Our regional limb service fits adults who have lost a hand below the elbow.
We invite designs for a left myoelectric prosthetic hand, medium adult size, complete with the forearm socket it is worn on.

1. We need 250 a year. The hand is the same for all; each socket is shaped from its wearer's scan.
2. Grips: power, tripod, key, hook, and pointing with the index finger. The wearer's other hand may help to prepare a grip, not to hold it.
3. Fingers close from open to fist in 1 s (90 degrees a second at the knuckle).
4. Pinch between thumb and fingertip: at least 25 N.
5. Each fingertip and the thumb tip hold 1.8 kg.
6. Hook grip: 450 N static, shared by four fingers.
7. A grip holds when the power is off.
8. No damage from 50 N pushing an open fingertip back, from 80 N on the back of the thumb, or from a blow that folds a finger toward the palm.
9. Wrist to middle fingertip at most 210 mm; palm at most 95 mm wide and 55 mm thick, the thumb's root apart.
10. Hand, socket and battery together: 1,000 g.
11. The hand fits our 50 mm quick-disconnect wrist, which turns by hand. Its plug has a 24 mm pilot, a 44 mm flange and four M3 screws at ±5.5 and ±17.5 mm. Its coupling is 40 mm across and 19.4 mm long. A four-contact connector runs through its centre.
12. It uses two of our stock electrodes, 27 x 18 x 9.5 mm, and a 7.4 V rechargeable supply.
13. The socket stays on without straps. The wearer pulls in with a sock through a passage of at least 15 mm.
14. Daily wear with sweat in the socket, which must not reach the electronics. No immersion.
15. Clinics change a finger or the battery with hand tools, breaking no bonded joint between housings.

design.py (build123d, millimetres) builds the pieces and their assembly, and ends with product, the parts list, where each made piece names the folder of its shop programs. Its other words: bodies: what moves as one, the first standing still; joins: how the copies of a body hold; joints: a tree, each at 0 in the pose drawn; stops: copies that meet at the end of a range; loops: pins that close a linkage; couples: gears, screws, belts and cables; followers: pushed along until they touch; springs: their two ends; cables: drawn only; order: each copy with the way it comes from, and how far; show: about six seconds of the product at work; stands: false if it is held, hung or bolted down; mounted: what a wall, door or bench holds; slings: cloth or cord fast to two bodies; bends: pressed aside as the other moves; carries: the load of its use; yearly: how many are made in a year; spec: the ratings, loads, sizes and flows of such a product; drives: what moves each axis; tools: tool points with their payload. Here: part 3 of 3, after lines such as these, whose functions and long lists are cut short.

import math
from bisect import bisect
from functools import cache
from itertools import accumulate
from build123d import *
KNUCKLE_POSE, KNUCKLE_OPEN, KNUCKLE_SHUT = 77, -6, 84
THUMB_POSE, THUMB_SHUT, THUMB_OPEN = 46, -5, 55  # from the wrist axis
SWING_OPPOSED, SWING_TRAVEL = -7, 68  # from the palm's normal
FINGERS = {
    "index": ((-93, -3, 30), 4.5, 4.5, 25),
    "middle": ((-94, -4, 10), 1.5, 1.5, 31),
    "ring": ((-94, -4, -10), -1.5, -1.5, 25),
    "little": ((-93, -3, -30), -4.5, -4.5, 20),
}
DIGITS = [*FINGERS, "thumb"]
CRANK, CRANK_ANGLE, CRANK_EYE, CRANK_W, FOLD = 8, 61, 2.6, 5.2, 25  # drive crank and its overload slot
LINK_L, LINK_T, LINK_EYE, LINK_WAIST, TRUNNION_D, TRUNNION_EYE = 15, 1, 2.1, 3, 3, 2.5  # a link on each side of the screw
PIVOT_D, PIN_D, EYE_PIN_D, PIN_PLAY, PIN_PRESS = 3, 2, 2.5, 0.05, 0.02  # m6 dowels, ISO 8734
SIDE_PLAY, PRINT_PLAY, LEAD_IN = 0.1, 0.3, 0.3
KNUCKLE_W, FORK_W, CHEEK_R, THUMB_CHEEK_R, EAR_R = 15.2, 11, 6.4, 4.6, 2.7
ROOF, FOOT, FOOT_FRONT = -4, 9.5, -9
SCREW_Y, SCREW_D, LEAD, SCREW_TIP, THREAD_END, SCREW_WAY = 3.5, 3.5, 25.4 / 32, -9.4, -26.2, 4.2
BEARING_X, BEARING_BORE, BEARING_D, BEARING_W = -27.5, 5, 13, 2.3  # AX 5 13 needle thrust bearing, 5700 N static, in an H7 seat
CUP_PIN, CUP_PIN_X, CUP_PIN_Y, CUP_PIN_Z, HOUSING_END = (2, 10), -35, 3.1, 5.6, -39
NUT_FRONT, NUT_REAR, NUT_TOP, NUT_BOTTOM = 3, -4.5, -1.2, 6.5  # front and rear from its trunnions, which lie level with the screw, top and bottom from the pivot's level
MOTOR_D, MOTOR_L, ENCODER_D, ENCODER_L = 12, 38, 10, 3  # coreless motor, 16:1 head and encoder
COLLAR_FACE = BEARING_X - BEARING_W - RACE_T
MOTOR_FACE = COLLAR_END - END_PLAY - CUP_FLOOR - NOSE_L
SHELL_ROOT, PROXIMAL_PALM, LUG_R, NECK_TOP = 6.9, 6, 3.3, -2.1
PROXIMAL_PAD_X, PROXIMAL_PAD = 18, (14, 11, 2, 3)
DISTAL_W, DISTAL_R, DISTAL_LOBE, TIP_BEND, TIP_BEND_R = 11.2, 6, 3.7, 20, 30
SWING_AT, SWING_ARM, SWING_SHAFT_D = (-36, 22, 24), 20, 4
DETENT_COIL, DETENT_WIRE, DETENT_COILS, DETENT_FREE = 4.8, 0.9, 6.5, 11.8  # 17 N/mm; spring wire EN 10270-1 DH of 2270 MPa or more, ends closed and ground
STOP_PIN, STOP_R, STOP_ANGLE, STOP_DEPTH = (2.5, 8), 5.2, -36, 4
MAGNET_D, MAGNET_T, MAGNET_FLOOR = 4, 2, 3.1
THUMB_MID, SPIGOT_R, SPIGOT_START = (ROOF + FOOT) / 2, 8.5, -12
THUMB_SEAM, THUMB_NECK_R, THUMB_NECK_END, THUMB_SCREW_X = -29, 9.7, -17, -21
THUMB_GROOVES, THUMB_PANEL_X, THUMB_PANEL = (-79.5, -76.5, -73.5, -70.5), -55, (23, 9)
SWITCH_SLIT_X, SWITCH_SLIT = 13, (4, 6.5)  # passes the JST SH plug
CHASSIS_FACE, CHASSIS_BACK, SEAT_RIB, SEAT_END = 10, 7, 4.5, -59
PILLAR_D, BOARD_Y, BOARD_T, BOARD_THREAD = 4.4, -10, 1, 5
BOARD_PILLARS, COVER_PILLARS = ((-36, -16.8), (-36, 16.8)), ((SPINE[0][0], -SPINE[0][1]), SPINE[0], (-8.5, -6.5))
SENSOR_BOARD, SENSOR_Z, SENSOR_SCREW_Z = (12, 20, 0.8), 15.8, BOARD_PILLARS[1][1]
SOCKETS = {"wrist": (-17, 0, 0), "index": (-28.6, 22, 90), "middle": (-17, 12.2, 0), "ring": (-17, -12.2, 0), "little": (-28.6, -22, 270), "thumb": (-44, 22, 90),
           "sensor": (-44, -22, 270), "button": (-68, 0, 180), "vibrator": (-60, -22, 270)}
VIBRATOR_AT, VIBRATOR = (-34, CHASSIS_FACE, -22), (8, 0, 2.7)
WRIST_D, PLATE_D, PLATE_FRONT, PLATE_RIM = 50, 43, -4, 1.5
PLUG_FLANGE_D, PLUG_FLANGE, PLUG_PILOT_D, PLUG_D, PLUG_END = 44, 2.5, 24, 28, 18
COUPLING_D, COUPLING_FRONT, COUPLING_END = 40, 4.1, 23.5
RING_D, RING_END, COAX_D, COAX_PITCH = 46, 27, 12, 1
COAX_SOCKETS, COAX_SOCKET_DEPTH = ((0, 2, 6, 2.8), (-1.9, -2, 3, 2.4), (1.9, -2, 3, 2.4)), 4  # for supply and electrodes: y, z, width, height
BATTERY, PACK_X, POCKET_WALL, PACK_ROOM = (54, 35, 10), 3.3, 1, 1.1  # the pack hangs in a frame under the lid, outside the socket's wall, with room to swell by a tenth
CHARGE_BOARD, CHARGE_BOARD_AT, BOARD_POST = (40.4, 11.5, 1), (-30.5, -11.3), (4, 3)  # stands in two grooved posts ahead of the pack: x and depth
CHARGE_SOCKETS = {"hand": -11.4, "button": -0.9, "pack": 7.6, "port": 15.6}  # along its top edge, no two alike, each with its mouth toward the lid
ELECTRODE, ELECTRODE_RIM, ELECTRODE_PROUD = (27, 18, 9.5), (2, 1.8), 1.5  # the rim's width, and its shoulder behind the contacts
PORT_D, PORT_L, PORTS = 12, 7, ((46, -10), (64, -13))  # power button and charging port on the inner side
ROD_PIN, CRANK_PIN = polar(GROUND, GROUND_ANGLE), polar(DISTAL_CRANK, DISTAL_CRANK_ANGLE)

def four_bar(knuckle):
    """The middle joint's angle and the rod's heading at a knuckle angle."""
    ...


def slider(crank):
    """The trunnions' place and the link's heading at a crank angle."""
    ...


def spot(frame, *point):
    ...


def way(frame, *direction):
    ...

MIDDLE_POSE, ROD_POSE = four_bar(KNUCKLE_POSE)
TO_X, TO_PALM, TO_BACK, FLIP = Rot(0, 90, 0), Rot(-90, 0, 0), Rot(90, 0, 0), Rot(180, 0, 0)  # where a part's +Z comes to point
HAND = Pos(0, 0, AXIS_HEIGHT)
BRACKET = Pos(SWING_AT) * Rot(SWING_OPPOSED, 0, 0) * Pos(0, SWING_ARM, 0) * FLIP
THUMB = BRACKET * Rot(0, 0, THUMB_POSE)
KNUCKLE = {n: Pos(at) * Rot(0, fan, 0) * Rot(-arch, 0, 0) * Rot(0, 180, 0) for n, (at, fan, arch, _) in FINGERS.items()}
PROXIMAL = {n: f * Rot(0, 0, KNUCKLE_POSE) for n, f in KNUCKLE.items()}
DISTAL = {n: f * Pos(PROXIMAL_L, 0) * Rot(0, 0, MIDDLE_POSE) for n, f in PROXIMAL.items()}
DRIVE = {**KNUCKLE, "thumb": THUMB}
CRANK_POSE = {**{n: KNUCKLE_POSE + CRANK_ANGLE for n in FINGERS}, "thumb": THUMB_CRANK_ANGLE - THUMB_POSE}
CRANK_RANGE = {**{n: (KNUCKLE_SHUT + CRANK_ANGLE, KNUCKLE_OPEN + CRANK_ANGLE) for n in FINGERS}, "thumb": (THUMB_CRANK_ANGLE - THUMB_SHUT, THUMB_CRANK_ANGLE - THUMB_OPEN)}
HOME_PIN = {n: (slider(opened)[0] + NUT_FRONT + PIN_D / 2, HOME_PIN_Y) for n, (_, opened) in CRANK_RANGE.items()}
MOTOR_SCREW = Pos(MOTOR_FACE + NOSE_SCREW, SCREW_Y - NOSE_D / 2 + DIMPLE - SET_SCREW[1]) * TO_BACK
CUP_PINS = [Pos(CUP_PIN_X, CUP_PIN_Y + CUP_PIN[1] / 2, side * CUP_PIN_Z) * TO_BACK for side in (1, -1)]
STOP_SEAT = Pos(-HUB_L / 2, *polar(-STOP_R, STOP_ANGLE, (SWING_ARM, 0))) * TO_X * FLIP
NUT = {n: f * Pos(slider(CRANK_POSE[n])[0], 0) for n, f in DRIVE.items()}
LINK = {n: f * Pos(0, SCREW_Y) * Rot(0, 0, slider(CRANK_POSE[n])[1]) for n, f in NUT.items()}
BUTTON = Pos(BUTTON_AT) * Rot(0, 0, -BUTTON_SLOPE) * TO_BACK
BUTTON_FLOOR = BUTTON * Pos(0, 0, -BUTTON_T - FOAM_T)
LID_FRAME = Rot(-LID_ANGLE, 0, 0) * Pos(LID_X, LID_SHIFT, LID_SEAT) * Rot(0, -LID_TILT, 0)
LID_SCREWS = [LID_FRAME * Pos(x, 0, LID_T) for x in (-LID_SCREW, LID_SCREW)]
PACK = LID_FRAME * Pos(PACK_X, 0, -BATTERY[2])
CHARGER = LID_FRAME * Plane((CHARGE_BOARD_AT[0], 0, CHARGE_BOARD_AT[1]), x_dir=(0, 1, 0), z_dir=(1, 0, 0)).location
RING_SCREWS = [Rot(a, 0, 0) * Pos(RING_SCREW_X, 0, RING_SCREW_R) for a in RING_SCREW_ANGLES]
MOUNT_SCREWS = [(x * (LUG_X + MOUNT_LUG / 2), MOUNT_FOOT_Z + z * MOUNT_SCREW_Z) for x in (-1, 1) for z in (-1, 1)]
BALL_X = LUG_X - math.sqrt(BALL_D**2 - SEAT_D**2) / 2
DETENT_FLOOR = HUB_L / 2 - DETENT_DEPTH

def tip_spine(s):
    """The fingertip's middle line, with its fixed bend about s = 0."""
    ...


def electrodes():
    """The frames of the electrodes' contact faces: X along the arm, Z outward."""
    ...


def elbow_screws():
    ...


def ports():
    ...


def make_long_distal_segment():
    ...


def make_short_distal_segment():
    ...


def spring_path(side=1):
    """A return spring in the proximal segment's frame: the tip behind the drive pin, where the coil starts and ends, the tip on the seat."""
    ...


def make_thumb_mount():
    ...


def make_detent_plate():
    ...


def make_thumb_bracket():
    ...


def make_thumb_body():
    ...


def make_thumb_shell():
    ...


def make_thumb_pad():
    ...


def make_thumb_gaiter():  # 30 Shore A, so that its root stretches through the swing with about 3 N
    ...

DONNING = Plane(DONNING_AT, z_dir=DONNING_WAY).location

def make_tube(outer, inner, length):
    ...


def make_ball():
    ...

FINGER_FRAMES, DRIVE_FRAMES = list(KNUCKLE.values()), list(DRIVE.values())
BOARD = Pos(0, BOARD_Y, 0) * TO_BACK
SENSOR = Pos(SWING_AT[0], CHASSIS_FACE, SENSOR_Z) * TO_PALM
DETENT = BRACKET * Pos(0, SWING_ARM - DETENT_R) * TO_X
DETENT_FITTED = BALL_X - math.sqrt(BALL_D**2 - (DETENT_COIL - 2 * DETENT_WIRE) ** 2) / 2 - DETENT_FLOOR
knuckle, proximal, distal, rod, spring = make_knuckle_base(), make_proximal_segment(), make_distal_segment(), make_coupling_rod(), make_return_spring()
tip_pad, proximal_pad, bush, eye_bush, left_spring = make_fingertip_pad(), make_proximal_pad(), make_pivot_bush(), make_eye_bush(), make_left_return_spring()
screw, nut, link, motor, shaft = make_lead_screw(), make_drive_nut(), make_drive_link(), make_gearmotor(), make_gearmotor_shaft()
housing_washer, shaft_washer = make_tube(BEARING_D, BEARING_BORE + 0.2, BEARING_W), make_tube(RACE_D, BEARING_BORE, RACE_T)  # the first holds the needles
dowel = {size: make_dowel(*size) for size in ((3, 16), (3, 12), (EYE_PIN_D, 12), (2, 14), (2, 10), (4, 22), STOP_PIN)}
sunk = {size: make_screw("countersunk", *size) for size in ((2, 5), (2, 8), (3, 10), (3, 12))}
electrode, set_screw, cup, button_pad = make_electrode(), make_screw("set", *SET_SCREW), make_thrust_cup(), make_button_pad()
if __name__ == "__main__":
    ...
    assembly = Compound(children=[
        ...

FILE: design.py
        *[HAND * f * proximal for f in PROXIMAL.values()],  # Proximal segment
        *[HAND * f * Pos(PROXIMAL_PAD_X, PROXIMAL_PALM) * TO_PALM * proximal_pad for f in PROXIMAL.values()],  # Proximal pad
        *[HAND * DISTAL[n] * distal for n in ("index", "ring")],  # Distal segment
        HAND * DISTAL["middle"] * make_long_distal_segment(),  # Long distal segment-1
        HAND * DISTAL["little"] * make_short_distal_segment(),  # Short distal segment-1
        *[HAND * f * Pos(FINGERS[n][3], 0) * tip_pad for n, f in DISTAL.items()],  # Fingertip pad
        *[HAND * f * Pos(ROD_PIN) * Rot(0, 0, ROD_POSE) * rod for f in FINGER_FRAMES],  # Coupling rod
        *[HAND * f * spring for f in PROXIMAL.values()],  # Return spring
        *[HAND * f * left_spring for f in PROXIMAL.values()],  # Left return spring
        *[HAND * f * side * Pos(0, 0, KNUCKLE_W / 2) * bush for f in DRIVE_FRAMES for side in (Pos(), FLIP)],  # Pivot bush
        *[HAND * f * side * Pos(0, 0, DISTAL_W / 2) * bush for f in DISTAL.values() for side in (Pos(), FLIP)],  # Pivot bush
        *[HAND * f * Pos(0, 0, -8) * dowel[3, 16] for f in DRIVE_FRAMES],  # Knuckle pin
        *[HAND * f * Pos(0, 0, -6) * dowel[3, 12] for f in DISTAL.values()],  # Middle pin
        *[HAND * f * Pos(*ROD_PIN, -7) * dowel[2, 14] for f in FINGER_FRAMES],  # Rod head pin
        *[HAND * f * Pos(*CRANK_PIN, -6) * dowel[EYE_PIN_D, 12] for f in DISTAL.values()],  # Rod eye pin
        *[HAND * f * Pos(CRANK_PIN) * side * Pos(0, 0, DISTAL_W / 2) * eye_bush for f in DISTAL.values() for side in (Pos(), FLIP)],  # Eye bush
        *[HAND * f * Pos(0, SCREW_Y) * screw for f in DRIVE_FRAMES],  # Lead screw
        *[HAND * f * Pos(BEARING_X - BEARING_W, SCREW_Y) * TO_X * housing_washer for f in DRIVE_FRAMES],  # Bearing housing washer
        *[HAND * f * Pos(COLLAR_FACE, SCREW_Y) * TO_X * shaft_washer for f in DRIVE_FRAMES],  # Bearing shaft washer
        *[HAND * f * Pos(MOTOR_FACE, SCREW_Y) * cup for f in DRIVE_FRAMES],  # Thrust cup
        *[HAND * f * place * dowel[CUP_PIN] for f in DRIVE_FRAMES for place in CUP_PINS],  # Cup pin
        *[HAND * f * Pos(MOTOR_FACE, SCREW_Y) * motor for f in DRIVE_FRAMES],  # Gearmotor
        *[HAND * f * Pos(MOTOR_FACE, SCREW_Y) * shaft for f in DRIVE_FRAMES],  # Gearmotor shaft

        *[HAND * f * MOTOR_SCREW * set_screw for f in DRIVE_FRAMES],  # Motor screw
        *[HAND * f * nut for f in NUT.values()],  # Drive nut
        *[HAND * f * Pos(0, 0, side * ((CRANK_W + LINK_T) / 2 + SIDE_PLAY)) * link for f in LINK.values() for side in (1, -1)],  # Drive link
        *[HAND * f * Pos(*HOME_PIN[n], -7) * dowel[2, 14] for n, f in DRIVE.items()],  # Home pin
        *[HAND * f * Pos(LINK_L, 0, -5) * dowel[2, 10] for f in LINK.values()],  # Drive pin
        HAND * Pos(SWING_AT) * make_thumb_mount(),  # Thumb mount-1
        HAND * Pos(SWING_AT) * make_detent_plate(),  # Detent plate-1
        *[HAND * Pos(SWING_AT[0] + x, CHASSIS_BACK, SWING_AT[2] + z) * TO_BACK * sunk[2, 8] for x, z in MOUNT_SCREWS],  # Mount screw
        HAND * Pos(SWING_AT) * TO_X * Pos(0, 0, -11) * dowel[4, 22],  # Swing shaft-1
        HAND * BRACKET * make_thumb_bracket(),  # Thumb bracket-1
        HAND * DETENT * Pos(0, 0, BALL_X) * make_ball(),  # Detent ball-1
        HAND * DETENT * Pos(0, 0, DETENT_FLOOR) * make_tube(DETENT_COIL, DETENT_COIL - 2 * DETENT_WIRE, DETENT_FITTED),  # Detent spring-1
        HAND * BRACKET * STOP_SEAT * Pos(0, 0, -STOP_DEPTH) * dowel[STOP_PIN],  # Stop pin-1
        HAND * BRACKET * Pos(0, SWING_ARM + MAGNET_FLOOR) * TO_PALM * make_tube(MAGNET_D, 0, MAGNET_T),  # Magnet-1
        HAND * THUMB * make_thumb_body(),  # Thumb body-1
        HAND * THUMB * make_thumb_shell(),  # Thumb shell-1
        HAND * THUMB * Pos(THUMB_SCREW_X, THUMB_MID, THUMB_NECK_R) * sunk[2, 5],  # Thumb screw-1
        HAND * THUMB * make_thumb_pad(),  # Thumb pad-1
        HAND * make_thumb_gaiter(),  # Thumb gaiter-1
    ])


# ======== Product
def made(name, material, finish, **more):
    return {name: {"folder": name.lower().replace(" ", "_"), "material": material, "finish": finish, **more}}


def hardened(name):
    return {"bought": f"{name}, hardened stainless steel", "material": "stainless steel 420", "finish": "stainless steel"}


def thread(male, d, pitch, start, end):
    return {"male": male, "d": d, "pitch": pitch, "from": list(start), "to": list(end)}


def at(frame, *point):
    return list(spot(HAND * frame, *point))


def hinge(name, on, moves, frame, limits=None, **more):
    """A hinge about the frame's Z."""
    return {"name": name, "type": "hinge", "on": on, "moves": moves, "at": at(frame), "axis": list(way(frame, 0, 0, 1)), **({"range": limits} if limits else {}), **more}


def put(copies, frame=None, direction=(0, 0, 1), travel=20):
    """A step of the assembly; the copies come from a direction of the frame."""
    return {"put": [copies] if isinstance(copies, str) else list(copies), **({"from": list(way(frame, *direction)), "travel": travel} if frame else {})}


def several(name, count):
    return [f"{name}-{k}" for k in range(1, count + 1)]


def each(name, frames, travel=20):
    return [put(f"{name}-{k}", frame, travel=travel) for k, frame in enumerate(frames, 1)]


NUMBER = {n: k for k, n in enumerate(DIGITS, 1)}
DISTAL_COPY = {"index": "Distal segment-1", "middle": "Long distal segment-1", "ring": "Distal segment-2", "little": "Short distal segment-1"}
HOUSING = {**{n: f"Knuckle base-{NUMBER[n]}" for n in FINGERS}, "thumb": "Thumb body-1"}
CARRIER = {**{n: "hand" for n in FINGERS}, "thumb": "thumb"}
CRANK_BODY = {**{n: f"{n} proximal" for n in FINGERS}, "thumb": "thumb bracket"}
REAR, OUT, PALM, SIDE, OTHER_SIDE = (-1, 0, 0), (1, 0, 0), (0, 1, 0), (0, 0, 1), (0, 0, -1)


def pair(name, k):
    return [f"{name}-{2 * k - 1}", f"{name}-{2 * k}"]


def from_both_sides(copies, frame):
    return [put(copy, frame, side) for copy, side in zip(copies, (SIDE, OTHER_SIDE))]


def return_springs(k):
    return [f"Return spring-{k}", f"Left return spring-{k}"]


bodies = {
    "forearm": ["Outer forearm-1"],
    "hand": ["Palm chassis-1", "Wrist plate-1", "Disconnect plug-1", "Coaxial socket-1", "Control board-1", "Thumb sensor board-1", "Sensor screw-1", "Back cover-1", "Knuckle cover-1",
             "Button panel-1", *pair("Button pad", 1), "Membrane switch-1", "Palm cover-1", "Palm pad-1", "Thumb mount-1", "Detent plate-1", "Swing shaft-1", "Vibrator-1", *several("Wrist screw", 4), *several("Board screw", 2),
             *several("Cover insert", 3), *several("Cover screw", 3), *several("Palm screw", 3), *several("Knuckle screw", 8), *several("Mount screw", 4), *several("Rod head pin", 4)],
    "thumb bracket": ["Thumb bracket-1", "Stop pin-1", "Magnet-1", "Detent spring-1", "Knuckle pin-5"],
    "detent ball": ["Detent ball-1"],
    "thumb": ["Thumb shell-1", "Thumb pad-1", "Thumb screw-1", "Thumb gaiter-1"],
}
joints = [
    hinge("wrist", "forearm", "hand", Pos(PLUG_END / 2, 0) * TO_X, holds_by=["Disconnect coupling-1", "Disconnect plug-1"]),
    hinge("thumb swing", "hand", "thumb bracket", Pos(SWING_AT) * TO_X, [0, SWING_TRAVEL], holds_by=["Detent ball-1", "Detent plate-1"]),
    {"name": "detent", "type": "slide", "on": "thumb bracket", "moves": "detent ball", "at": at(DETENT, 0, 0, BALL_X), "axis": [1, 0, 0], "range": [-1.15, 0]},
    # On a fist the thumb comes to rest on the fingers; it shuts fully once they are open.
    hinge("thumb flexion", "thumb bracket", "thumb", THUMB * FLIP, [THUMB_POSE - THUMB_OPEN, THUMB_POSE - THUMB_SHUT], after={f"{n} knuckle": -KNUCKLE_POSE for n in ("index", "middle")}),
]
joins = [
    ["Lamination ring-1", "Outer forearm-1", "glue"], ["Wrist collar-1", "Lamination ring-1", "glue"],
    *[["Donning tube-1", host, "glue"] for host in ("Outer forearm-1", "Inner socket-1")],  # neutral-curing silicone sealant at both ends keeps sweat and rain from between the walls
    ["Power button-1", "Outer forearm-1", "glue"], ["Charging port-1", "Outer forearm-1", "glue"],
    ["Battery-1", "Battery lid-1", "glue"],  # pull-tab tape, so that the pack can be changed
    *[[copy, "Inner socket-1", "press"] for copy in several("Electrode", 2)],
    *[[copy, host, "press"] for name, count, host in (("Socket insert", 4, "Inner socket-1"), ("Lid insert", 2, "Outer forearm-1"), ("Cover insert", 3, "Back cover-1")) for copy in several(name, count)],
    ["Knuckle cover-1", "Back cover-1", "glue"], ["Membrane switch-1", "Back cover-1", "glue"], ["Palm pad-1", "Palm cover-1", "glue"],
    *[[copy, host, "glue"] for copy in pair("Button pad", 1) for host in ("Button panel-1", "Back cover-1")],
    ["Swing shaft-1", "Thumb mount-1", "press"], ["Swing shaft-1", "Detent plate-1", "press"],
    ["Stop pin-1", "Thumb bracket-1", "press"], ["Knuckle pin-5", "Thumb bracket-1", "press"], ["Magnet-1", "Thumb bracket-1", "glue"],
    ["Thumb shell-1", "Thumb body-1", "press"], ["Thumb pad-1", "Thumb shell-1", "glue"], ["Thumb gaiter-1", "Palm cover-1", "snap"], ["Vibrator-1", "Palm chassis-1", "glue"],
    ["Thumb gaiter-1", "Thumb shell-1", "press"],  # the rubber cuff is stretched over the neck
]
loops, couples = [], []
stops = [{"joint": "thumb swing", "at": angle, "between": ["Stop pin-1", "Thumb mount-1"]} for angle in (0, SWING_TRAVEL)]
springs = [{"copy": "Detent spring-1", "from": ["thumb bracket", at(DETENT, 0, 0, DETENT_FLOOR)], "to": ["detent ball", at(DETENT, 0, 0, DETENT_FLOOR + DETENT_FITTED)]}]

for n, k in NUMBER.items():  # the five screw drives
    stroke = [slider(angle)[0] - slider(CRANK_POSE[n])[0] for angle in CRANK_RANGE[n]]
    links = pair("Drive link", k)
    bodies[CARRIER[n]] += [HOUSING[n], f"Gearmotor-{k}", f"Motor screw-{k}", f"Bearing housing washer-{k}", f"Thrust cup-{k}", f"Home pin-{k}", *pair("Cup pin", k), *pair("Pivot bush", k)]
    bodies |= {f"{n} screw": [f"Lead screw-{k}", f"Bearing shaft washer-{k}", f"Gearmotor shaft-{k}"], f"{n} nut": [f"Drive nut-{k}"], f"{n} link": [*links, f"Drive pin-{k}"]}
    stops += [{"joint": f"{n} nut", "at": end, "between": [f"Drive nut-{k}", copy]} for end, copy in zip(stroke, (HOUSING[n], f"Home pin-{k}"))]
    joints += [
        {"name": f"{n} nut", "type": "slide", "on": CARRIER[n], "moves": f"{n} nut", "at": at(NUT[n], -2, SCREW_Y), "axis": list(way(DRIVE[n], *OUT)), "range": stroke},
        hinge(f"{n} link", f"{n} nut", f"{n} link", LINK[n]),
        hinge(f"{n} screw", CARRIER[n], f"{n} screw", DRIVE[n] * Pos(BEARING_X - BEARING_W / 2, SCREW_Y) * TO_X),
    ]
    loops.append({"between": [f"{n} link", CRANK_BODY[n]], "at": at(LINK[n], LINK_L, 0), "axis": list(way(DRIVE[n], *SIDE))})
    couples.append({"follows": f"{n} screw", "drive": f"{n} nut", "ratio": -360 / LEAD, "between": [f"Lead screw-{k}", f"Drive nut-{k}"]})
    joins += [*[[f"Drive pin-{k}", copy, "press"] for copy in links], *[[copy, HOUSING[n], "press"] for copy in (*pair("Pivot bush", k), *pair("Cup pin", k), f"Home pin-{k}")]]

for n in FINGERS:
    k = NUMBER[n]
    bushes = [*pair("Pivot bush", k + 5), *pair("Eye bush", k)]
    bodies |= {
        f"{n} proximal": [f"Proximal segment-{k}", f"Proximal pad-{k}", f"Knuckle pin-{k}", f"Middle pin-{k}", *return_springs(k)],
        f"{n} distal": [DISTAL_COPY[n], f"Fingertip pad-{k}", f"Rod eye pin-{k}", *bushes],
        f"{n} rod": [f"Coupling rod-{k}"],
    }
    joints[k:k] = [hinge(f"{n} knuckle", "hand", f"{n} proximal", KNUCKLE[n], [KNUCKLE_OPEN - KNUCKLE_POSE, KNUCKLE_SHUT - KNUCKLE_POSE])]
    joints += [
        hinge(f"{n} middle joint", f"{n} proximal", f"{n} distal", DISTAL[n], [four_bar(angle)[0] - MIDDLE_POSE for angle in (KNUCKLE_OPEN, KNUCKLE_SHUT)]),
        hinge(f"{n} rod", "hand", f"{n} rod", KNUCKLE[n] * Pos(ROD_PIN)),
    ]
    loops.append({"between": [f"{n} rod", f"{n} distal"], "at": at(DISTAL[n], *CRANK_PIN), "axis": list(way(KNUCKLE[n], *SIDE))})
    springs += [{"copy": copy, "from": [f"{n} proximal", at(PROXIMAL[n], *spring_path(side)[-1])], "to": [f"{n} link", at(PROXIMAL[n], *spring_path(side)[0])]}
                for copy, side in zip(return_springs(k), (1, -1))]
    joins += [[f"Knuckle pin-{k}", f"Proximal segment-{k}", "press"], [f"Middle pin-{k}", f"Proximal segment-{k}", "press"], [f"Rod head pin-{k}", HOUSING[n], "press"],
              *[[f"Rod eye pin-{k}", copy, "press"] for copy in pair("Eye bush", k)], [f"Proximal pad-{k}", f"Proximal segment-{k}", "glue"], [f"Fingertip pad-{k}", DISTAL_COPY[n], "glue"],
              *[[copy, DISTAL_COPY[n], "press"] for copy in bushes]]


def drive_steps(n):
    """The nut slides in from the front. Cup, screw and bearing are stacked on the gearmotor, which runs the screw into the nut; two pins then lock the cup in."""
    k, f = NUMBER[n], DRIVE[n]
    spindle = [put([f"Gearmotor-{k}", f"Gearmotor shaft-{k}"]), put(f"Thrust cup-{k}", f, OUT), put(f"Motor screw-{k}", f * MOTOR_SCREW), put(f"Lead screw-{k}", f, OUT),
               put([f"Bearing shaft washer-{k}", f"Bearing housing washer-{k}"], f, OUT, 30)]
    return [
        put(HOUSING[n]), *from_both_sides(pair("Pivot bush", k), f),
        {"group": f"{n} slider", "steps": [put(f"Drive nut-{k}"), *from_both_sides(pair("Drive link", k), f)]}, put(f"@{n} slider", f, OUT, 40), put(f"Home pin-{k}", f, SIDE),
        {"group": f"{n} spindle", "steps": spindle}, put(f"@{n} spindle", f, REAR, 35), put(pair("Cup pin", k), f * TO_BACK),
    ]


def finger_steps(n):
    """A finger is built aside on its knuckle base, and screwed to the chassis. The eye's pin goes in with one bush on it, while the other rests on the anvil."""
    k, f = NUMBER[n], KNUCKLE[n]
    near_bush, far_bush = pair("Eye bush", k)
    tip = [put(DISTAL_COPY[n]), *from_both_sides(pair("Pivot bush", k + 5), f), put(far_bush, f, OTHER_SIDE), put(f"Fingertip pad-{k}", DISTAL[n], PALM)]
    finger = [
        put(f"Proximal segment-{k}"), put(f"Coupling rod-{k}") | {"path": [list(way(PROXIMAL[n], *move)) for move in ((-8, -2), (-5, -2.3), (-30, 0))]},
        put(f"Proximal pad-{k}", PROXIMAL[n], PALM), {"group": f"{n} tip", "steps": tip}, put(f"@{n} tip", DISTAL[n], OUT),
        put(f"Middle pin-{k}", f, SIDE), {"group": f"{n} eye pin", "steps": [put(near_bush), put(f"Rod eye pin-{k}", f, OTHER_SIDE)]}, put(f"@{n} eye pin", f, SIDE),
        *from_both_sides(return_springs(k), f),
    ]
    unit = [*drive_steps(n), {"group": f"{n} finger", "steps": finger}, put(f"@{n} finger", f, OUT, 60),
            *[put(f"{pin}-{k}", f, SIDE) for pin in ("Knuckle pin", "Rod head pin", "Drive pin")]]
    return [{"group": f"{n} unit", "steps": unit}, put(f"@{n} unit") | {"path": [list(way(f, 0, -2)), list(way(f, 90, 0))]}, put(pair("Knuckle screw", k), f, PALM, 9)]


def assembly_order():
    """The hand's leads are plugged in before a cover goes on, and its digits are run open for the cover screws. The gaiter's lip is wetted with alcohol and tucked into its groove with a spatula.
    Each electrode's lead is fed ahead of it through the window's notch. The ring is plugged in outside the forearm; for service the coaxial plug unscrews through the coupling, on its loops.
    """
    swivel = [
        put("Thumb mount-1"), put("Swing shaft-1", TO_X, travel=30),
        {"group": "bracket", "steps": [put("Thumb bracket-1"), put("Magnet-1", BRACKET, PALM), put("Stop pin-1", TO_X, OTHER_SIDE)]}, put("@bracket", TO_X, travel=30),
        put("Detent spring-1", DETENT), put("Detent ball-1", DETENT), put("Detent plate-1", TO_X),
    ]
    hand = [
        put("Palm chassis-1"), put("Thumb sensor board-1", TO_PALM), put("Sensor screw-1", TO_PALM), put("Vibrator-1", TO_PALM),
        {"group": "swivel", "steps": swivel}, put("@swivel", TO_PALM, travel=30), put(several("Mount screw", 4), TO_BACK, travel=30),
        {"group": "thumb unit", "steps": drive_steps("thumb")}, put("@thumb unit", THUMB, REAR, 30), put("Knuckle pin-5", THUMB, OTHER_SIDE), put("Drive pin-5", THUMB, OTHER_SIDE),
        put("Thumb shell-1", THUMB, REAR, 70), put("Thumb screw-1", THUMB),
        *[step for n in FINGERS for step in finger_steps(n)],
        {"group": "wrist", "steps": [put("Wrist plate-1"), put("Coaxial socket-1", TO_X), put("Disconnect plug-1", TO_X)]}, put("@wrist", TO_X), put(several("Wrist screw", 4), TO_X, travel=30),
        put("Control board-1", TO_BACK), put(several("Board screw", 2), TO_BACK),
        {"group": "back", "steps": [put("Back cover-1"), put(several("Cover insert", 3), TO_PALM, travel=30), put("Knuckle cover-1", TO_X, OTHER_SIDE), put("Membrane switch-1", BUTTON),
                                    put(pair("Button pad", 1), BUTTON), put("Button panel-1", BUTTON)]},
        put("@back", TO_BACK, travel=40), *[put(f"Cover screw-{k}") | {"path": [[0, 26, 0], [0, 0, math.copysign(70, z)]]} for k, (_, z) in enumerate(COVER_PILLARS, 1)],
        {"group": "palm", "steps": [put("Palm cover-1"), put("Palm pad-1", TO_PALM)]}, {"put": ["@palm"], "path": [[0, 5.6, 0], [0, 0, -95]]}, put(several("Palm screw", 3), TO_PALM),
        put("Thumb gaiter-1", THUMB, REAR, 120), put("Thumb pad-1", THUMB, REAR, 60),
    ]
    return [
        put("Outer forearm-1"), *each("Lid insert", LID_SCREWS), put("Power button-1", ports()[0]), put("Charging port-1", ports()[1]),
        {"group": "socket", "steps": [put("Inner socket-1"), *each("Socket insert", elbow_screws())]}, put("@socket") | {"path": [[8, 0, 0.7], [16, 0, 4.8], [150, 0, 6]]},
        *each("Ear screw", elbow_screws()[:2]), *each("Socket screw", elbow_screws()[2:]),
        *[put(f"Electrode-{k}") | {"path": [list(way(f, 0, 0, -22)), [110, 0, 0]]} for k, f in enumerate(electrodes(), 1)], put("Donning tube-1", DONNING, OTHER_SIDE, 45),
        {"group": "ring", "steps": [put("Lamination ring-1"), put("Coaxial plug-1", TO_X, OTHER_SIDE, 30), put("Disconnect coupling-1", TO_X, OTHER_SIDE, 30)]},
        put("@ring", TO_X, OTHER_SIDE), *each("Ring screw", RING_SCREWS), put("Wrist collar-1", TO_X, OTHER_SIDE),
        put("Charge board-1", LID_FRAME, travel=30), {"group": "pack", "steps": [put("Battery lid-1"), put("Battery-1", PACK, OTHER_SIDE)]}, put("@pack", LID_FRAME), *each("Lid screw", LID_SCREWS),
        {"group": "hand", "steps": hand}, put("@hand", TO_X, OTHER_SIDE, 30),
    ]


def point(on, frame, place, direction):
    return [on, at(frame, *place), list(way(frame, *direction).normalized())]


def run(on, *points):
    """Points of a cable in the hand's frame, as place and direction."""
    return [point(on, Pos(), place, direction) for place, direction in points]


def into_socket(name):
    """A lead's end in its socket on the control board."""
    x, z, facing = SOCKETS[name]
    return point("hand", BOARD * Pos(x, z, BOARD_T + 1.4) * Rot(0, 0, facing), (-1, 0, 0), REAR)


def cable(d, colour, *points):
    return {"d": d, "finish": f"{colour} plastic", "through": list(points)}


def lead(d, colours, *points, across=SIDE):
    """Wires that lie side by side along one way."""
    sides = list(accumulate((Vector(p[2]) for p in points), lambda side, along: (side - along * side.dot(along)).normalized(), initial=Vector(across)))[1:]
    return [cable(d, colour, *([on, list(Vector(place) + side * d * (k - (len(colours) - 1) / 2)), along] for (on, place, along), side in zip(points, sides))) for k, colour in enumerate(colours)]


PAIR, MOTOR_WIRES = ("red", "black"), ("red", "black", "grey")  # the grey one holds the encoder's four cores


def motor_lead(n):
    side, cap = math.copysign(1, SOCKETS[n][1]), (MOTOR_FACE - MOTOR_L + ENCODER_L / 2, SCREW_Y - ENCODER_D / 2, 0)
    if n == "thumb":  # crosses its pivot in a slack loop, comes down on the swing axis and passes outside the chassis' edge
        return lead(0.8, MOTOR_WIRES, point(n, THUMB, cap, (0.4, -1, 0)), *[point(n, THUMB, (x, y, 0), OUT) for x, y in ((-72.5, -3.4), (-60, ROOF - 0.6), (-12, ROOF - 0.6), (-4, -7.6), (5, -7.6))],
                    point("thumb bracket", BRACKET, (12.8, 7.8, 0), (0.5, 1, 0)),
                    *run("hand", ((-21.5, 22, 24), (0, -1, 0.3)), ((-21, 9, 30.6), (-0.1, -1, 0.3)), ((-23.5, 0, 32.3), (-0.5, -1, 0)), ((-30, -6.6, 30.4), (-1, -0.6, -0.3)), ((-40, -9.8, 27.5), (-0.85, -0.5, -0.3))),
                    into_socket(n), across=way(THUMB, *SIDE))
    if SOCKETS[n][2]:
        start = [point("hand", KNUCKLE[n], cap, (0.3, -1, 0)), *run("hand", ((-24, -11, 26.5 * side), (-0.9, -0.45, 0)))]
        return lead(0.8, MOTOR_WIRES, *start, into_socket(n), across=OUT)
    return lead(0.8, MOTOR_WIRES, point("hand", KNUCKLE[n], cap, (-1, -0.7, 0)), *run("hand", ((-13, -9.6, 10.6 * side), (0, -1, 0.3 * side))), into_socket(n))


def into_coaxial_plug(k, shift=0.0):
    y, z, *_ = COAX_SOCKETS[k]
    return run("forearm", *[((RING_END + 1 + x, y + shift, z), REAR) for x in (1, -COAX_SOCKET_DEPTH)])


def service_loop(x, side):
    """Most of a turn behind the ring, 60 of slack: with it the ring is plugged in outside the forearm, and an electrode is drawn out of its seat."""
    return run("forearm", ((x + 3, 17 * side, 0), (-0.6, 0, -1)), ((x, 0, -19), (0, -side, 0)), ((x, -18 * side, -3), SIDE), ((x - 1, -10 * side, 4), (-0.2, side, -0.2)))


def into_charge_board(name):
    """A lead's end, from above into its socket on the charge board."""
    return point("forearm", CHARGER, (CHARGE_SOCKETS[name], CHARGE_BOARD[1] / 2 - 1, CHARGE_BOARD[2] + 1.2), (0, -1, 0))


def over_charge_board(name, x):
    """A lead comes from the wrist's side at x, over the board's top edge, to its socket."""
    return [point("forearm", CHARGER, (x, 3.5, -4.5), (0, 1, 0.4)), point("forearm", CHARGER, ((x + CHARGE_SOCKETS[name]) / 2, 8, 0), SIDE), into_charge_board(name)]


def backward(points):
    return [[on, place, [-v for v in along]] for on, place, along in points[::-1]]


ACROSS_BOARD = way(CHARGER, *OUT)
CABLES = [
    # Forearm: the pack, the power button, the charging port and the hand's supply each plug into the charge board, from the open hatch. The pack's lead lets the lid lie beside it.
    *lead(1.4, PAIR, point("forearm", PACK, (-BATTERY[0] / 2, 15.5, 1.2), (-1, 0, -1)),
          *[point("forearm", PACK, place, along) for place, along in (((-25, 17, -3), OUT), ((-8, 19, -3.5), OUT), ((-8, 20.5, 1.8), REAR), ((-26, 20.2, 2.3), REAR), ((-29, 12, 7.5), (0, -1, 0.2)))],
          into_charge_board("pack"), across=ACROSS_BOARD),
    *lead(0.7, PAIR, point("forearm", ports()[0], (0, 0, -PORT_L), OTHER_SIDE), *run("forearm", ((53, 17, 2), (0.3, 0, 1)), ((57, 14, 13), (0.2, -0.2, 1))),
          *over_charge_board("button", -6), across=PALM),
    *lead(0.8, PAIR, point("forearm", ports()[1], (0, 0, -PORT_L), OTHER_SIDE), *run("forearm", ((61, 24, -5), (-0.5, 0, 1)), ((58, 23, 4), SIDE)),
          *over_charge_board("port", CHARGE_SOCKETS["port"] - 2), across=OUT),
    *lead(1.4, PAIR, *backward(over_charge_board("hand", CHARGE_SOCKETS["hand"] + 1)), *run("forearm", ((53, 11.5, 16), (-0.6, 0.5, -0.5))),
          *service_loop(34, 1), *into_coaxial_plug(0), across=ACROSS_BOARD),
    *[cable(1.2, "grey", point("forearm", f, (-ELECTRODE[0] / 2, 0, 7), REAR), *run("forearm", ((80, 31 * side, -1), (-1, -0.3 * side, 0)), ((58, 20 * side, -1), (-1, -0.3 * side, 0.2))),
            *service_loop(x, side), *into_coaxial_plug(k)) for f, side, x, k in zip(electrodes(), (-1, 1), (38, 41), (2, 1))],
    # Hand: each lead has a keyed plug at the board
    *lead(1.4, ("white", "yellow", *PAIR), *run("hand", ((PLATE_FRONT - 1, 0, 0), REAR), ((-9.5, -5, 0), (0, -1, 0)), ((-7.5, -12, 0), (0, -1, 0)), ((-12, -15, 0), (-1, 0.4, 0))), into_socket("wrist")),
    *[wire for n in DIGITS for wire in motor_lead(n)],
    *lead(0.7, ("red", "white", "black"), point("hand", SENSOR, (0, SENSOR_BOARD[1] / 2 - 1, SENSOR_BOARD[2] + 1.4), PALM),
          *run("hand", ((-38, 7.5, 0), (-0.2, -1, 0)), ((-40, -3, 0), (0, -1, 0)), ((-41, -8.2, -7), (0, 0, -1)), ((-41.5, -8.2, -21), (0, 0, -1)), ((-43, -10.3, -26), (-0.3, -1, 0))),
          into_socket("sensor"), across=OUT),
    # The button's lead is long enough to be plugged in with the back cover lying beside the hand.
    *lead(0.5, PAIR, point("hand", BUTTON_FLOOR, (SWITCH_SLIT_X, 0, 0), OTHER_SIDE),
          *run("hand", ((-30, -16.6, -5), (-0.4, 0, -1)), ((-38, -15.6, -12), REAR), ((-47, -15, 8), REAR), ((-62, -14.8, 0), (-1, 0.1, 0)), ((-70, -13.5, 0), (0, 1, 0))), into_socket("button")),
    *lead(0.4, PAIR, *run("hand", ((VIBRATOR_AT[0], CHASSIS_FACE + 1.3, VIBRATOR_AT[2] - VIBRATOR[0] / 2), OTHER_SIDE), ((-37, 9.5, -31.5), (-0.5, -0.8, -0.6)), ((-42, 0, -34.3), (-0.4, -1, 0)),
                          ((-54, -10, -28), (-1, -0.3, 0.4))), into_socket("vibrator"), across=OUT),
]


def thumb_to(angle):
    return {"thumb flexion": THUMB_POSE - angle}


def fingers_to(angle, names=FINGERS):
    return {f"{n} knuckle": angle - KNUCKLE_POSE for n in names}


BLACK, GLOSS, RUBBER, WHITE, ANODISED = "#16191d plastic", "#0c0e12 gloss paint", "black rubber", "#e4e6e6 plastic", "black anodised aluminium"
GEARMOTOR = "coreless DC gear motor 12 mm, 7.4 V 4 W, 4.6 mN m/A, 3.1 ohm, 16:1, with magnetic encoder"
THRUST_BEARING = {"bought": "needle thrust bearing AX 5 13 with its hardened plate CP 5 13, 5 x 13 x 3.1", "material": "bearing steel 100Cr6", "finish": "steel"}
DISCONNECT, COAXIAL = "prosthetic quick disconnect wrist, size 50, with ball race and detents", "four-band coaxial wrist connector (slip ring), 8.4 V 7 A"

product = {
    "name": "Myoelectric hand on a forearm socket",
    "yearly": 250,
    "pieces": {
        **made("Outer forearm", "PA12", GLOSS), **made("Inner socket", "PA12", "#d9a48c plastic"), **made("Donning tube", "PA12", "#d9a48c plastic"), **made("Battery lid", "PA12", GLOSS),
        **made("Lamination ring", "aluminium 6061-T6", ANODISED), **made("Wrist collar", "PA12", GLOSS), **made("Wrist plate", "aluminium 6061-T6", ANODISED),
        **made("Palm chassis", "aluminium 7075-T6", ANODISED), **made("Control board", "FR4", "green"), **made("Thumb sensor board", "FR4", "green"), **made("Charge board", "FR4", "green"),
        **made("Back cover", "PA12", BLACK), **made("Knuckle cover", "PA12", GLOSS), **made("Palm cover", "PA12", BLACK), **made("Button panel", "PA12", GLOSS),
        **made("Palm pad", "rubber", RUBBER), **made("Button pad", "foam", "black foam"),
        **made("Knuckle base", "aluminium 7075-T6", ANODISED), **made("Proximal segment", "aluminium A356", "#d8dadb paint"), **made("Proximal pad", "rubber", RUBBER),
        **made("Distal segment", "PA6-GF30", WHITE), **made("Long distal segment", "PA6-GF30", WHITE), **made("Short distal segment", "PA6-GF30", WHITE), **made("Fingertip pad", "rubber", RUBBER),
        **made("Coupling rod", "PPS-GF40", "black plastic"), **made("Pivot bush", "phosphor bronze", "tin"), **made("Eye bush", "phosphor bronze", "tin"),
        **made("Return spring", "stainless spring steel 301", "stainless steel", flexible=True), **made("Left return spring", "stainless spring steel 301", "stainless steel", flexible=True),
        **made("Lead screw", "stainless steel 420", "stainless steel", threads=[thread(True, SCREW_D, LEAD, (SCREW_TIP, 0, 0), (THREAD_END, 0, 0))]),
        **made("Drive nut", "phosphor bronze", "bronze", threads=[thread(False, SCREW_D, LEAD, (NUT_FRONT, SCREW_Y, 0), (NUT_REAR, SCREW_Y, 0))]),
        **made("Thrust cup", "phosphor bronze", "bronze"), **made("Drive link", "stainless spring steel 301", "stainless steel"), **made("Detent plate", "stainless steel 420", "stainless steel"),
        **made("Thumb mount", "stainless steel 303", "stainless steel"), **made("Thumb bracket", "aluminium 7075-T6", ANODISED), **made("Thumb body", "aluminium 7075-T6", ANODISED),
        **made("Detent spring", "spring steel", "zinc steel"), **made("Thumb shell", "PA12", BLACK), **made("Thumb pad", "rubber", RUBBER), **made("Thumb gaiter", "silicone", RUBBER),
        "Gearmotor": {"bought": GEARMOTOR, "finish": "steel", "grams": 25},
        "Gearmotor shaft": {"bought": GEARMOTOR, "finish": "steel", "grams": 0.4},
        "Bearing housing washer": THRUST_BEARING, "Bearing shaft washer": THRUST_BEARING,
        "Disconnect plug": {"bought": DISCONNECT, "finish": "stainless steel", "grams": 55},
        "Disconnect coupling": {"bought": DISCONNECT, "finish": "stainless steel", "grams": 60, "threads": [thread(False, 3, 0.5, spot(f, 0, 0, -5), spot(f, 0, 0, -10.6)) for f in RING_SCREWS]},
        "Coaxial socket": {"bought": COAXIAL, "finish": "black plastic", "grams": 7, "threads": [thread(True, COAX_D, COAX_PITCH, (0, 0, 0), (PLATE_FRONT - 1, 0, 0))]},
        "Coaxial plug": {"bought": COAXIAL, "finish": "brass", "grams": 8, "threads": [thread(True, COAX_D, COAX_PITCH, (COUPLING_END, 0, 0), (RING_END + 1, 0, 0))]},
        "Battery": {"bought": "lithium polymer pack 7.4 V 1150 mAh 7 A, with protection circuit, PTC fuse and a Pico-Lock plug", "finish": "blue plastic", "grams": 50},
        "Electrode": {"bought": "myoelectrode 27 x 18 x 9.5, suction type with rubber rim and plug-in lead, 5 to 19 V", "finish": "grey plastic", "grams": 4.4},
        "Power button": {"bought": "latching push button switch 12 mm, 12 V 0.1 A, with wire lead and three-way JST SH plug", "finish": "black plastic", "grams": 3},
        "Charging port": {"bought": "magnetic charging socket 12 mm, 8.4 V 1 A, with wire lead and two-way JST SH plug", "finish": "black plastic", "grams": 3},
        "Membrane switch": {"bought": "membrane switch 34 x 13, 2 N dome, with wire lead and JST SH plug, 3.3 V", "finish": "grey plastic", "grams": 0.4},
        "Vibrator": {"bought": "coin vibrator 8 x 2.7, 3 V 0.2 W, with wire lead and two-way JST SUR plug", "finish": "steel", "grams": 0.7},
        "Knuckle pin": hardened("dowel pin ISO 8734 3 x 16"), "Middle pin": hardened("dowel pin ISO 8734 3 x 12"), "Swing shaft": hardened("dowel pin ISO 8734 4 x 22"),
        "Rod head pin": hardened("dowel pin ISO 8734 2 x 14"), "Home pin": hardened("dowel pin ISO 8734 2 x 14"), "Drive pin": hardened("dowel pin ISO 8734 2 x 10"),
        "Stop pin": hardened("dowel pin ISO 8734 2.5 x 8"), "Rod eye pin": hardened("dowel pin ISO 8734 2.5 x 12"), "Cup pin": hardened("dowel pin ISO 8734 2 x 10"),
        "Detent ball": {"bought": "BALL 5"}, "Magnet": {"bought": "MAGNET 4x2"},
        # Screws in metal take removable threadlocker
        "Knuckle screw": {"bought": "ISO10642 M2x8"}, "Mount screw": {"bought": "ISO10642 M2x8"}, "Thumb screw": {"bought": "ISO10642 M2x5"}, "Motor screw": {"bought": "ISO4026 M2x3"},
        "Lid screw": {"bought": "ISO10642 M2x5", "finish": "blackened steel"}, "Ring screw": {"bought": "ISO10642 M3x10", "finish": "stainless steel"}, "Wrist screw": {"bought": "ISO10642 M3x12"},
        "Board screw": {"bought": "ISO4762 M2x5"}, "Sensor screw": {"bought": "ISO4762 M2x4"}, "Palm screw": {"bought": "ISO4762 M2x5"}, "Cover screw": {"bought": "ISO4762 M2x25"},
        "Ear screw": {"bought": "ISO7380 M3x5", "finish": "blackened steel"}, "Socket screw": {"bought": "ISO7380 M3x5", "finish": "stainless steel"},
        "Cover insert": {"bought": "INSERT M2x4"}, "Lid insert": {"bought": "INSERT M2x4"}, "Socket insert": {"bought": "INSERT M3x3"},
    },
    "bodies": bodies,
    "joins": joins,
    "joints": joints,
    "loops": loops,
    "couples": couples,
    "springs": springs,
    "followers": [{"joint": "detent", "between": ["Detent ball-1", "Detent plate-1"], "toward": 1}],
    "stops": stops,
    "bends": [["Thumb gaiter-1", "Thumb bracket-1"]],
    "slings": [["Thumb gaiter-1", "hand", "thumb"]],
    # At the bridge's 2 A the head gives 115 N mm and the greased screw 380 N: after the pins' friction 2.8 N m in a tripod grip, 2.2 in the power grip, 1.8 at the closed stop. 0.55 N m is lasting.
    # Running free at 920 rpm, the screw shuts a finger in 0.94 s.
    "drives": [{"joint": "thumb flexion" if n == "thumb" else f"{n} knuckle", "by": [f"Gearmotor-{k}", f"Gearmotor shaft-{k}"], "rated": 0.55, "peak": 2.2, "speed": 90} for n, k in NUMBER.items()],
    "tools": [{"on": f"Fingertip pad-{NUMBER[n]}", "at": at(DISTAL[n] * Pos(FINGERS[n][3], 0) * tip_spine(8), 0, 6), "payload_kg": 1.8} for n in FINGERS]
    + [{"on": "Thumb pad-1", "at": at(THUMB, THUMB_GROOVES[-1], 13), "payload_kg": 1.8}],
    "carries": [{"on": several("Proximal pad", 4), "newtons": 450, "way": [-1, 0, 0]}],  # the hook grip's static limit, shared by four fingers
    # Rails: VBAT, 7.4 V from the pack (7 A, protected) through the charge board's P-FET, which the power button turns on, and two bands of the wrist connector; +3V3, 150 mA, from the control board's regulator.
    # Charging: 1 A from the port through the charge board's fuse and diode, which keeps the port's contacts dead.
    # Each gearmotor: one DRV8411 bridge and two encoder inputs, by its six-way 2 A plug. Nothing has a brake: the screws lock themselves.
    # Three shunts limit to 2 A each: index with thumb, middle, ring with little. The hand so draws 6.2 A at most, and digits that share a shunt close together and tighten in turn.
    # Electrodes: VBAT, ground and signal each, to the wrist connector, whose other two bands reach the controller's analogue inputs.
    # Thumb sensor, membrane switch and vibrator: +3V3, each by its own lead. The power button cuts every drive.
    "cables": CABLES,
    "order": assembly_order(),
    "show": [
        {"move": fingers_to(KNUCKLE_OPEN) | thumb_to(THUMB_OPEN), "seconds": 1},
        {"move": fingers_to(31.7, ("index", "middle")) | fingers_to(KNUCKLE_POSE, ("ring", "little")) | thumb_to(22) | {"wrist": -45}, "seconds": 1},  # tripod grip
        {"move": fingers_to(0) | thumb_to(35) | {"thumb swing": SWING_TRAVEL}, "seconds": 1},
        {"move": fingers_to(55) | thumb_to(5.2) | {"wrist": 0}, "seconds": 1},  # key grip
        {"move": fingers_to(KNUCKLE_POSE) | fingers_to(KNUCKLE_OPEN, ("index",)), "seconds": 0.8},  # pointing
        {"move": fingers_to(0) | thumb_to(THUMB_POSE) | {"thumb swing": 0}, "seconds": 0.9},
        {"move": fingers_to(KNUCKLE_POSE), "seconds": 0.9},  # power grip
    ],
    "stands": False,
    "mounted": ["Inner socket-1"],  # worn on the stump, where its ears grip over the elbow
    "spec": {"grams": 1000, "volts": 7.4},
}
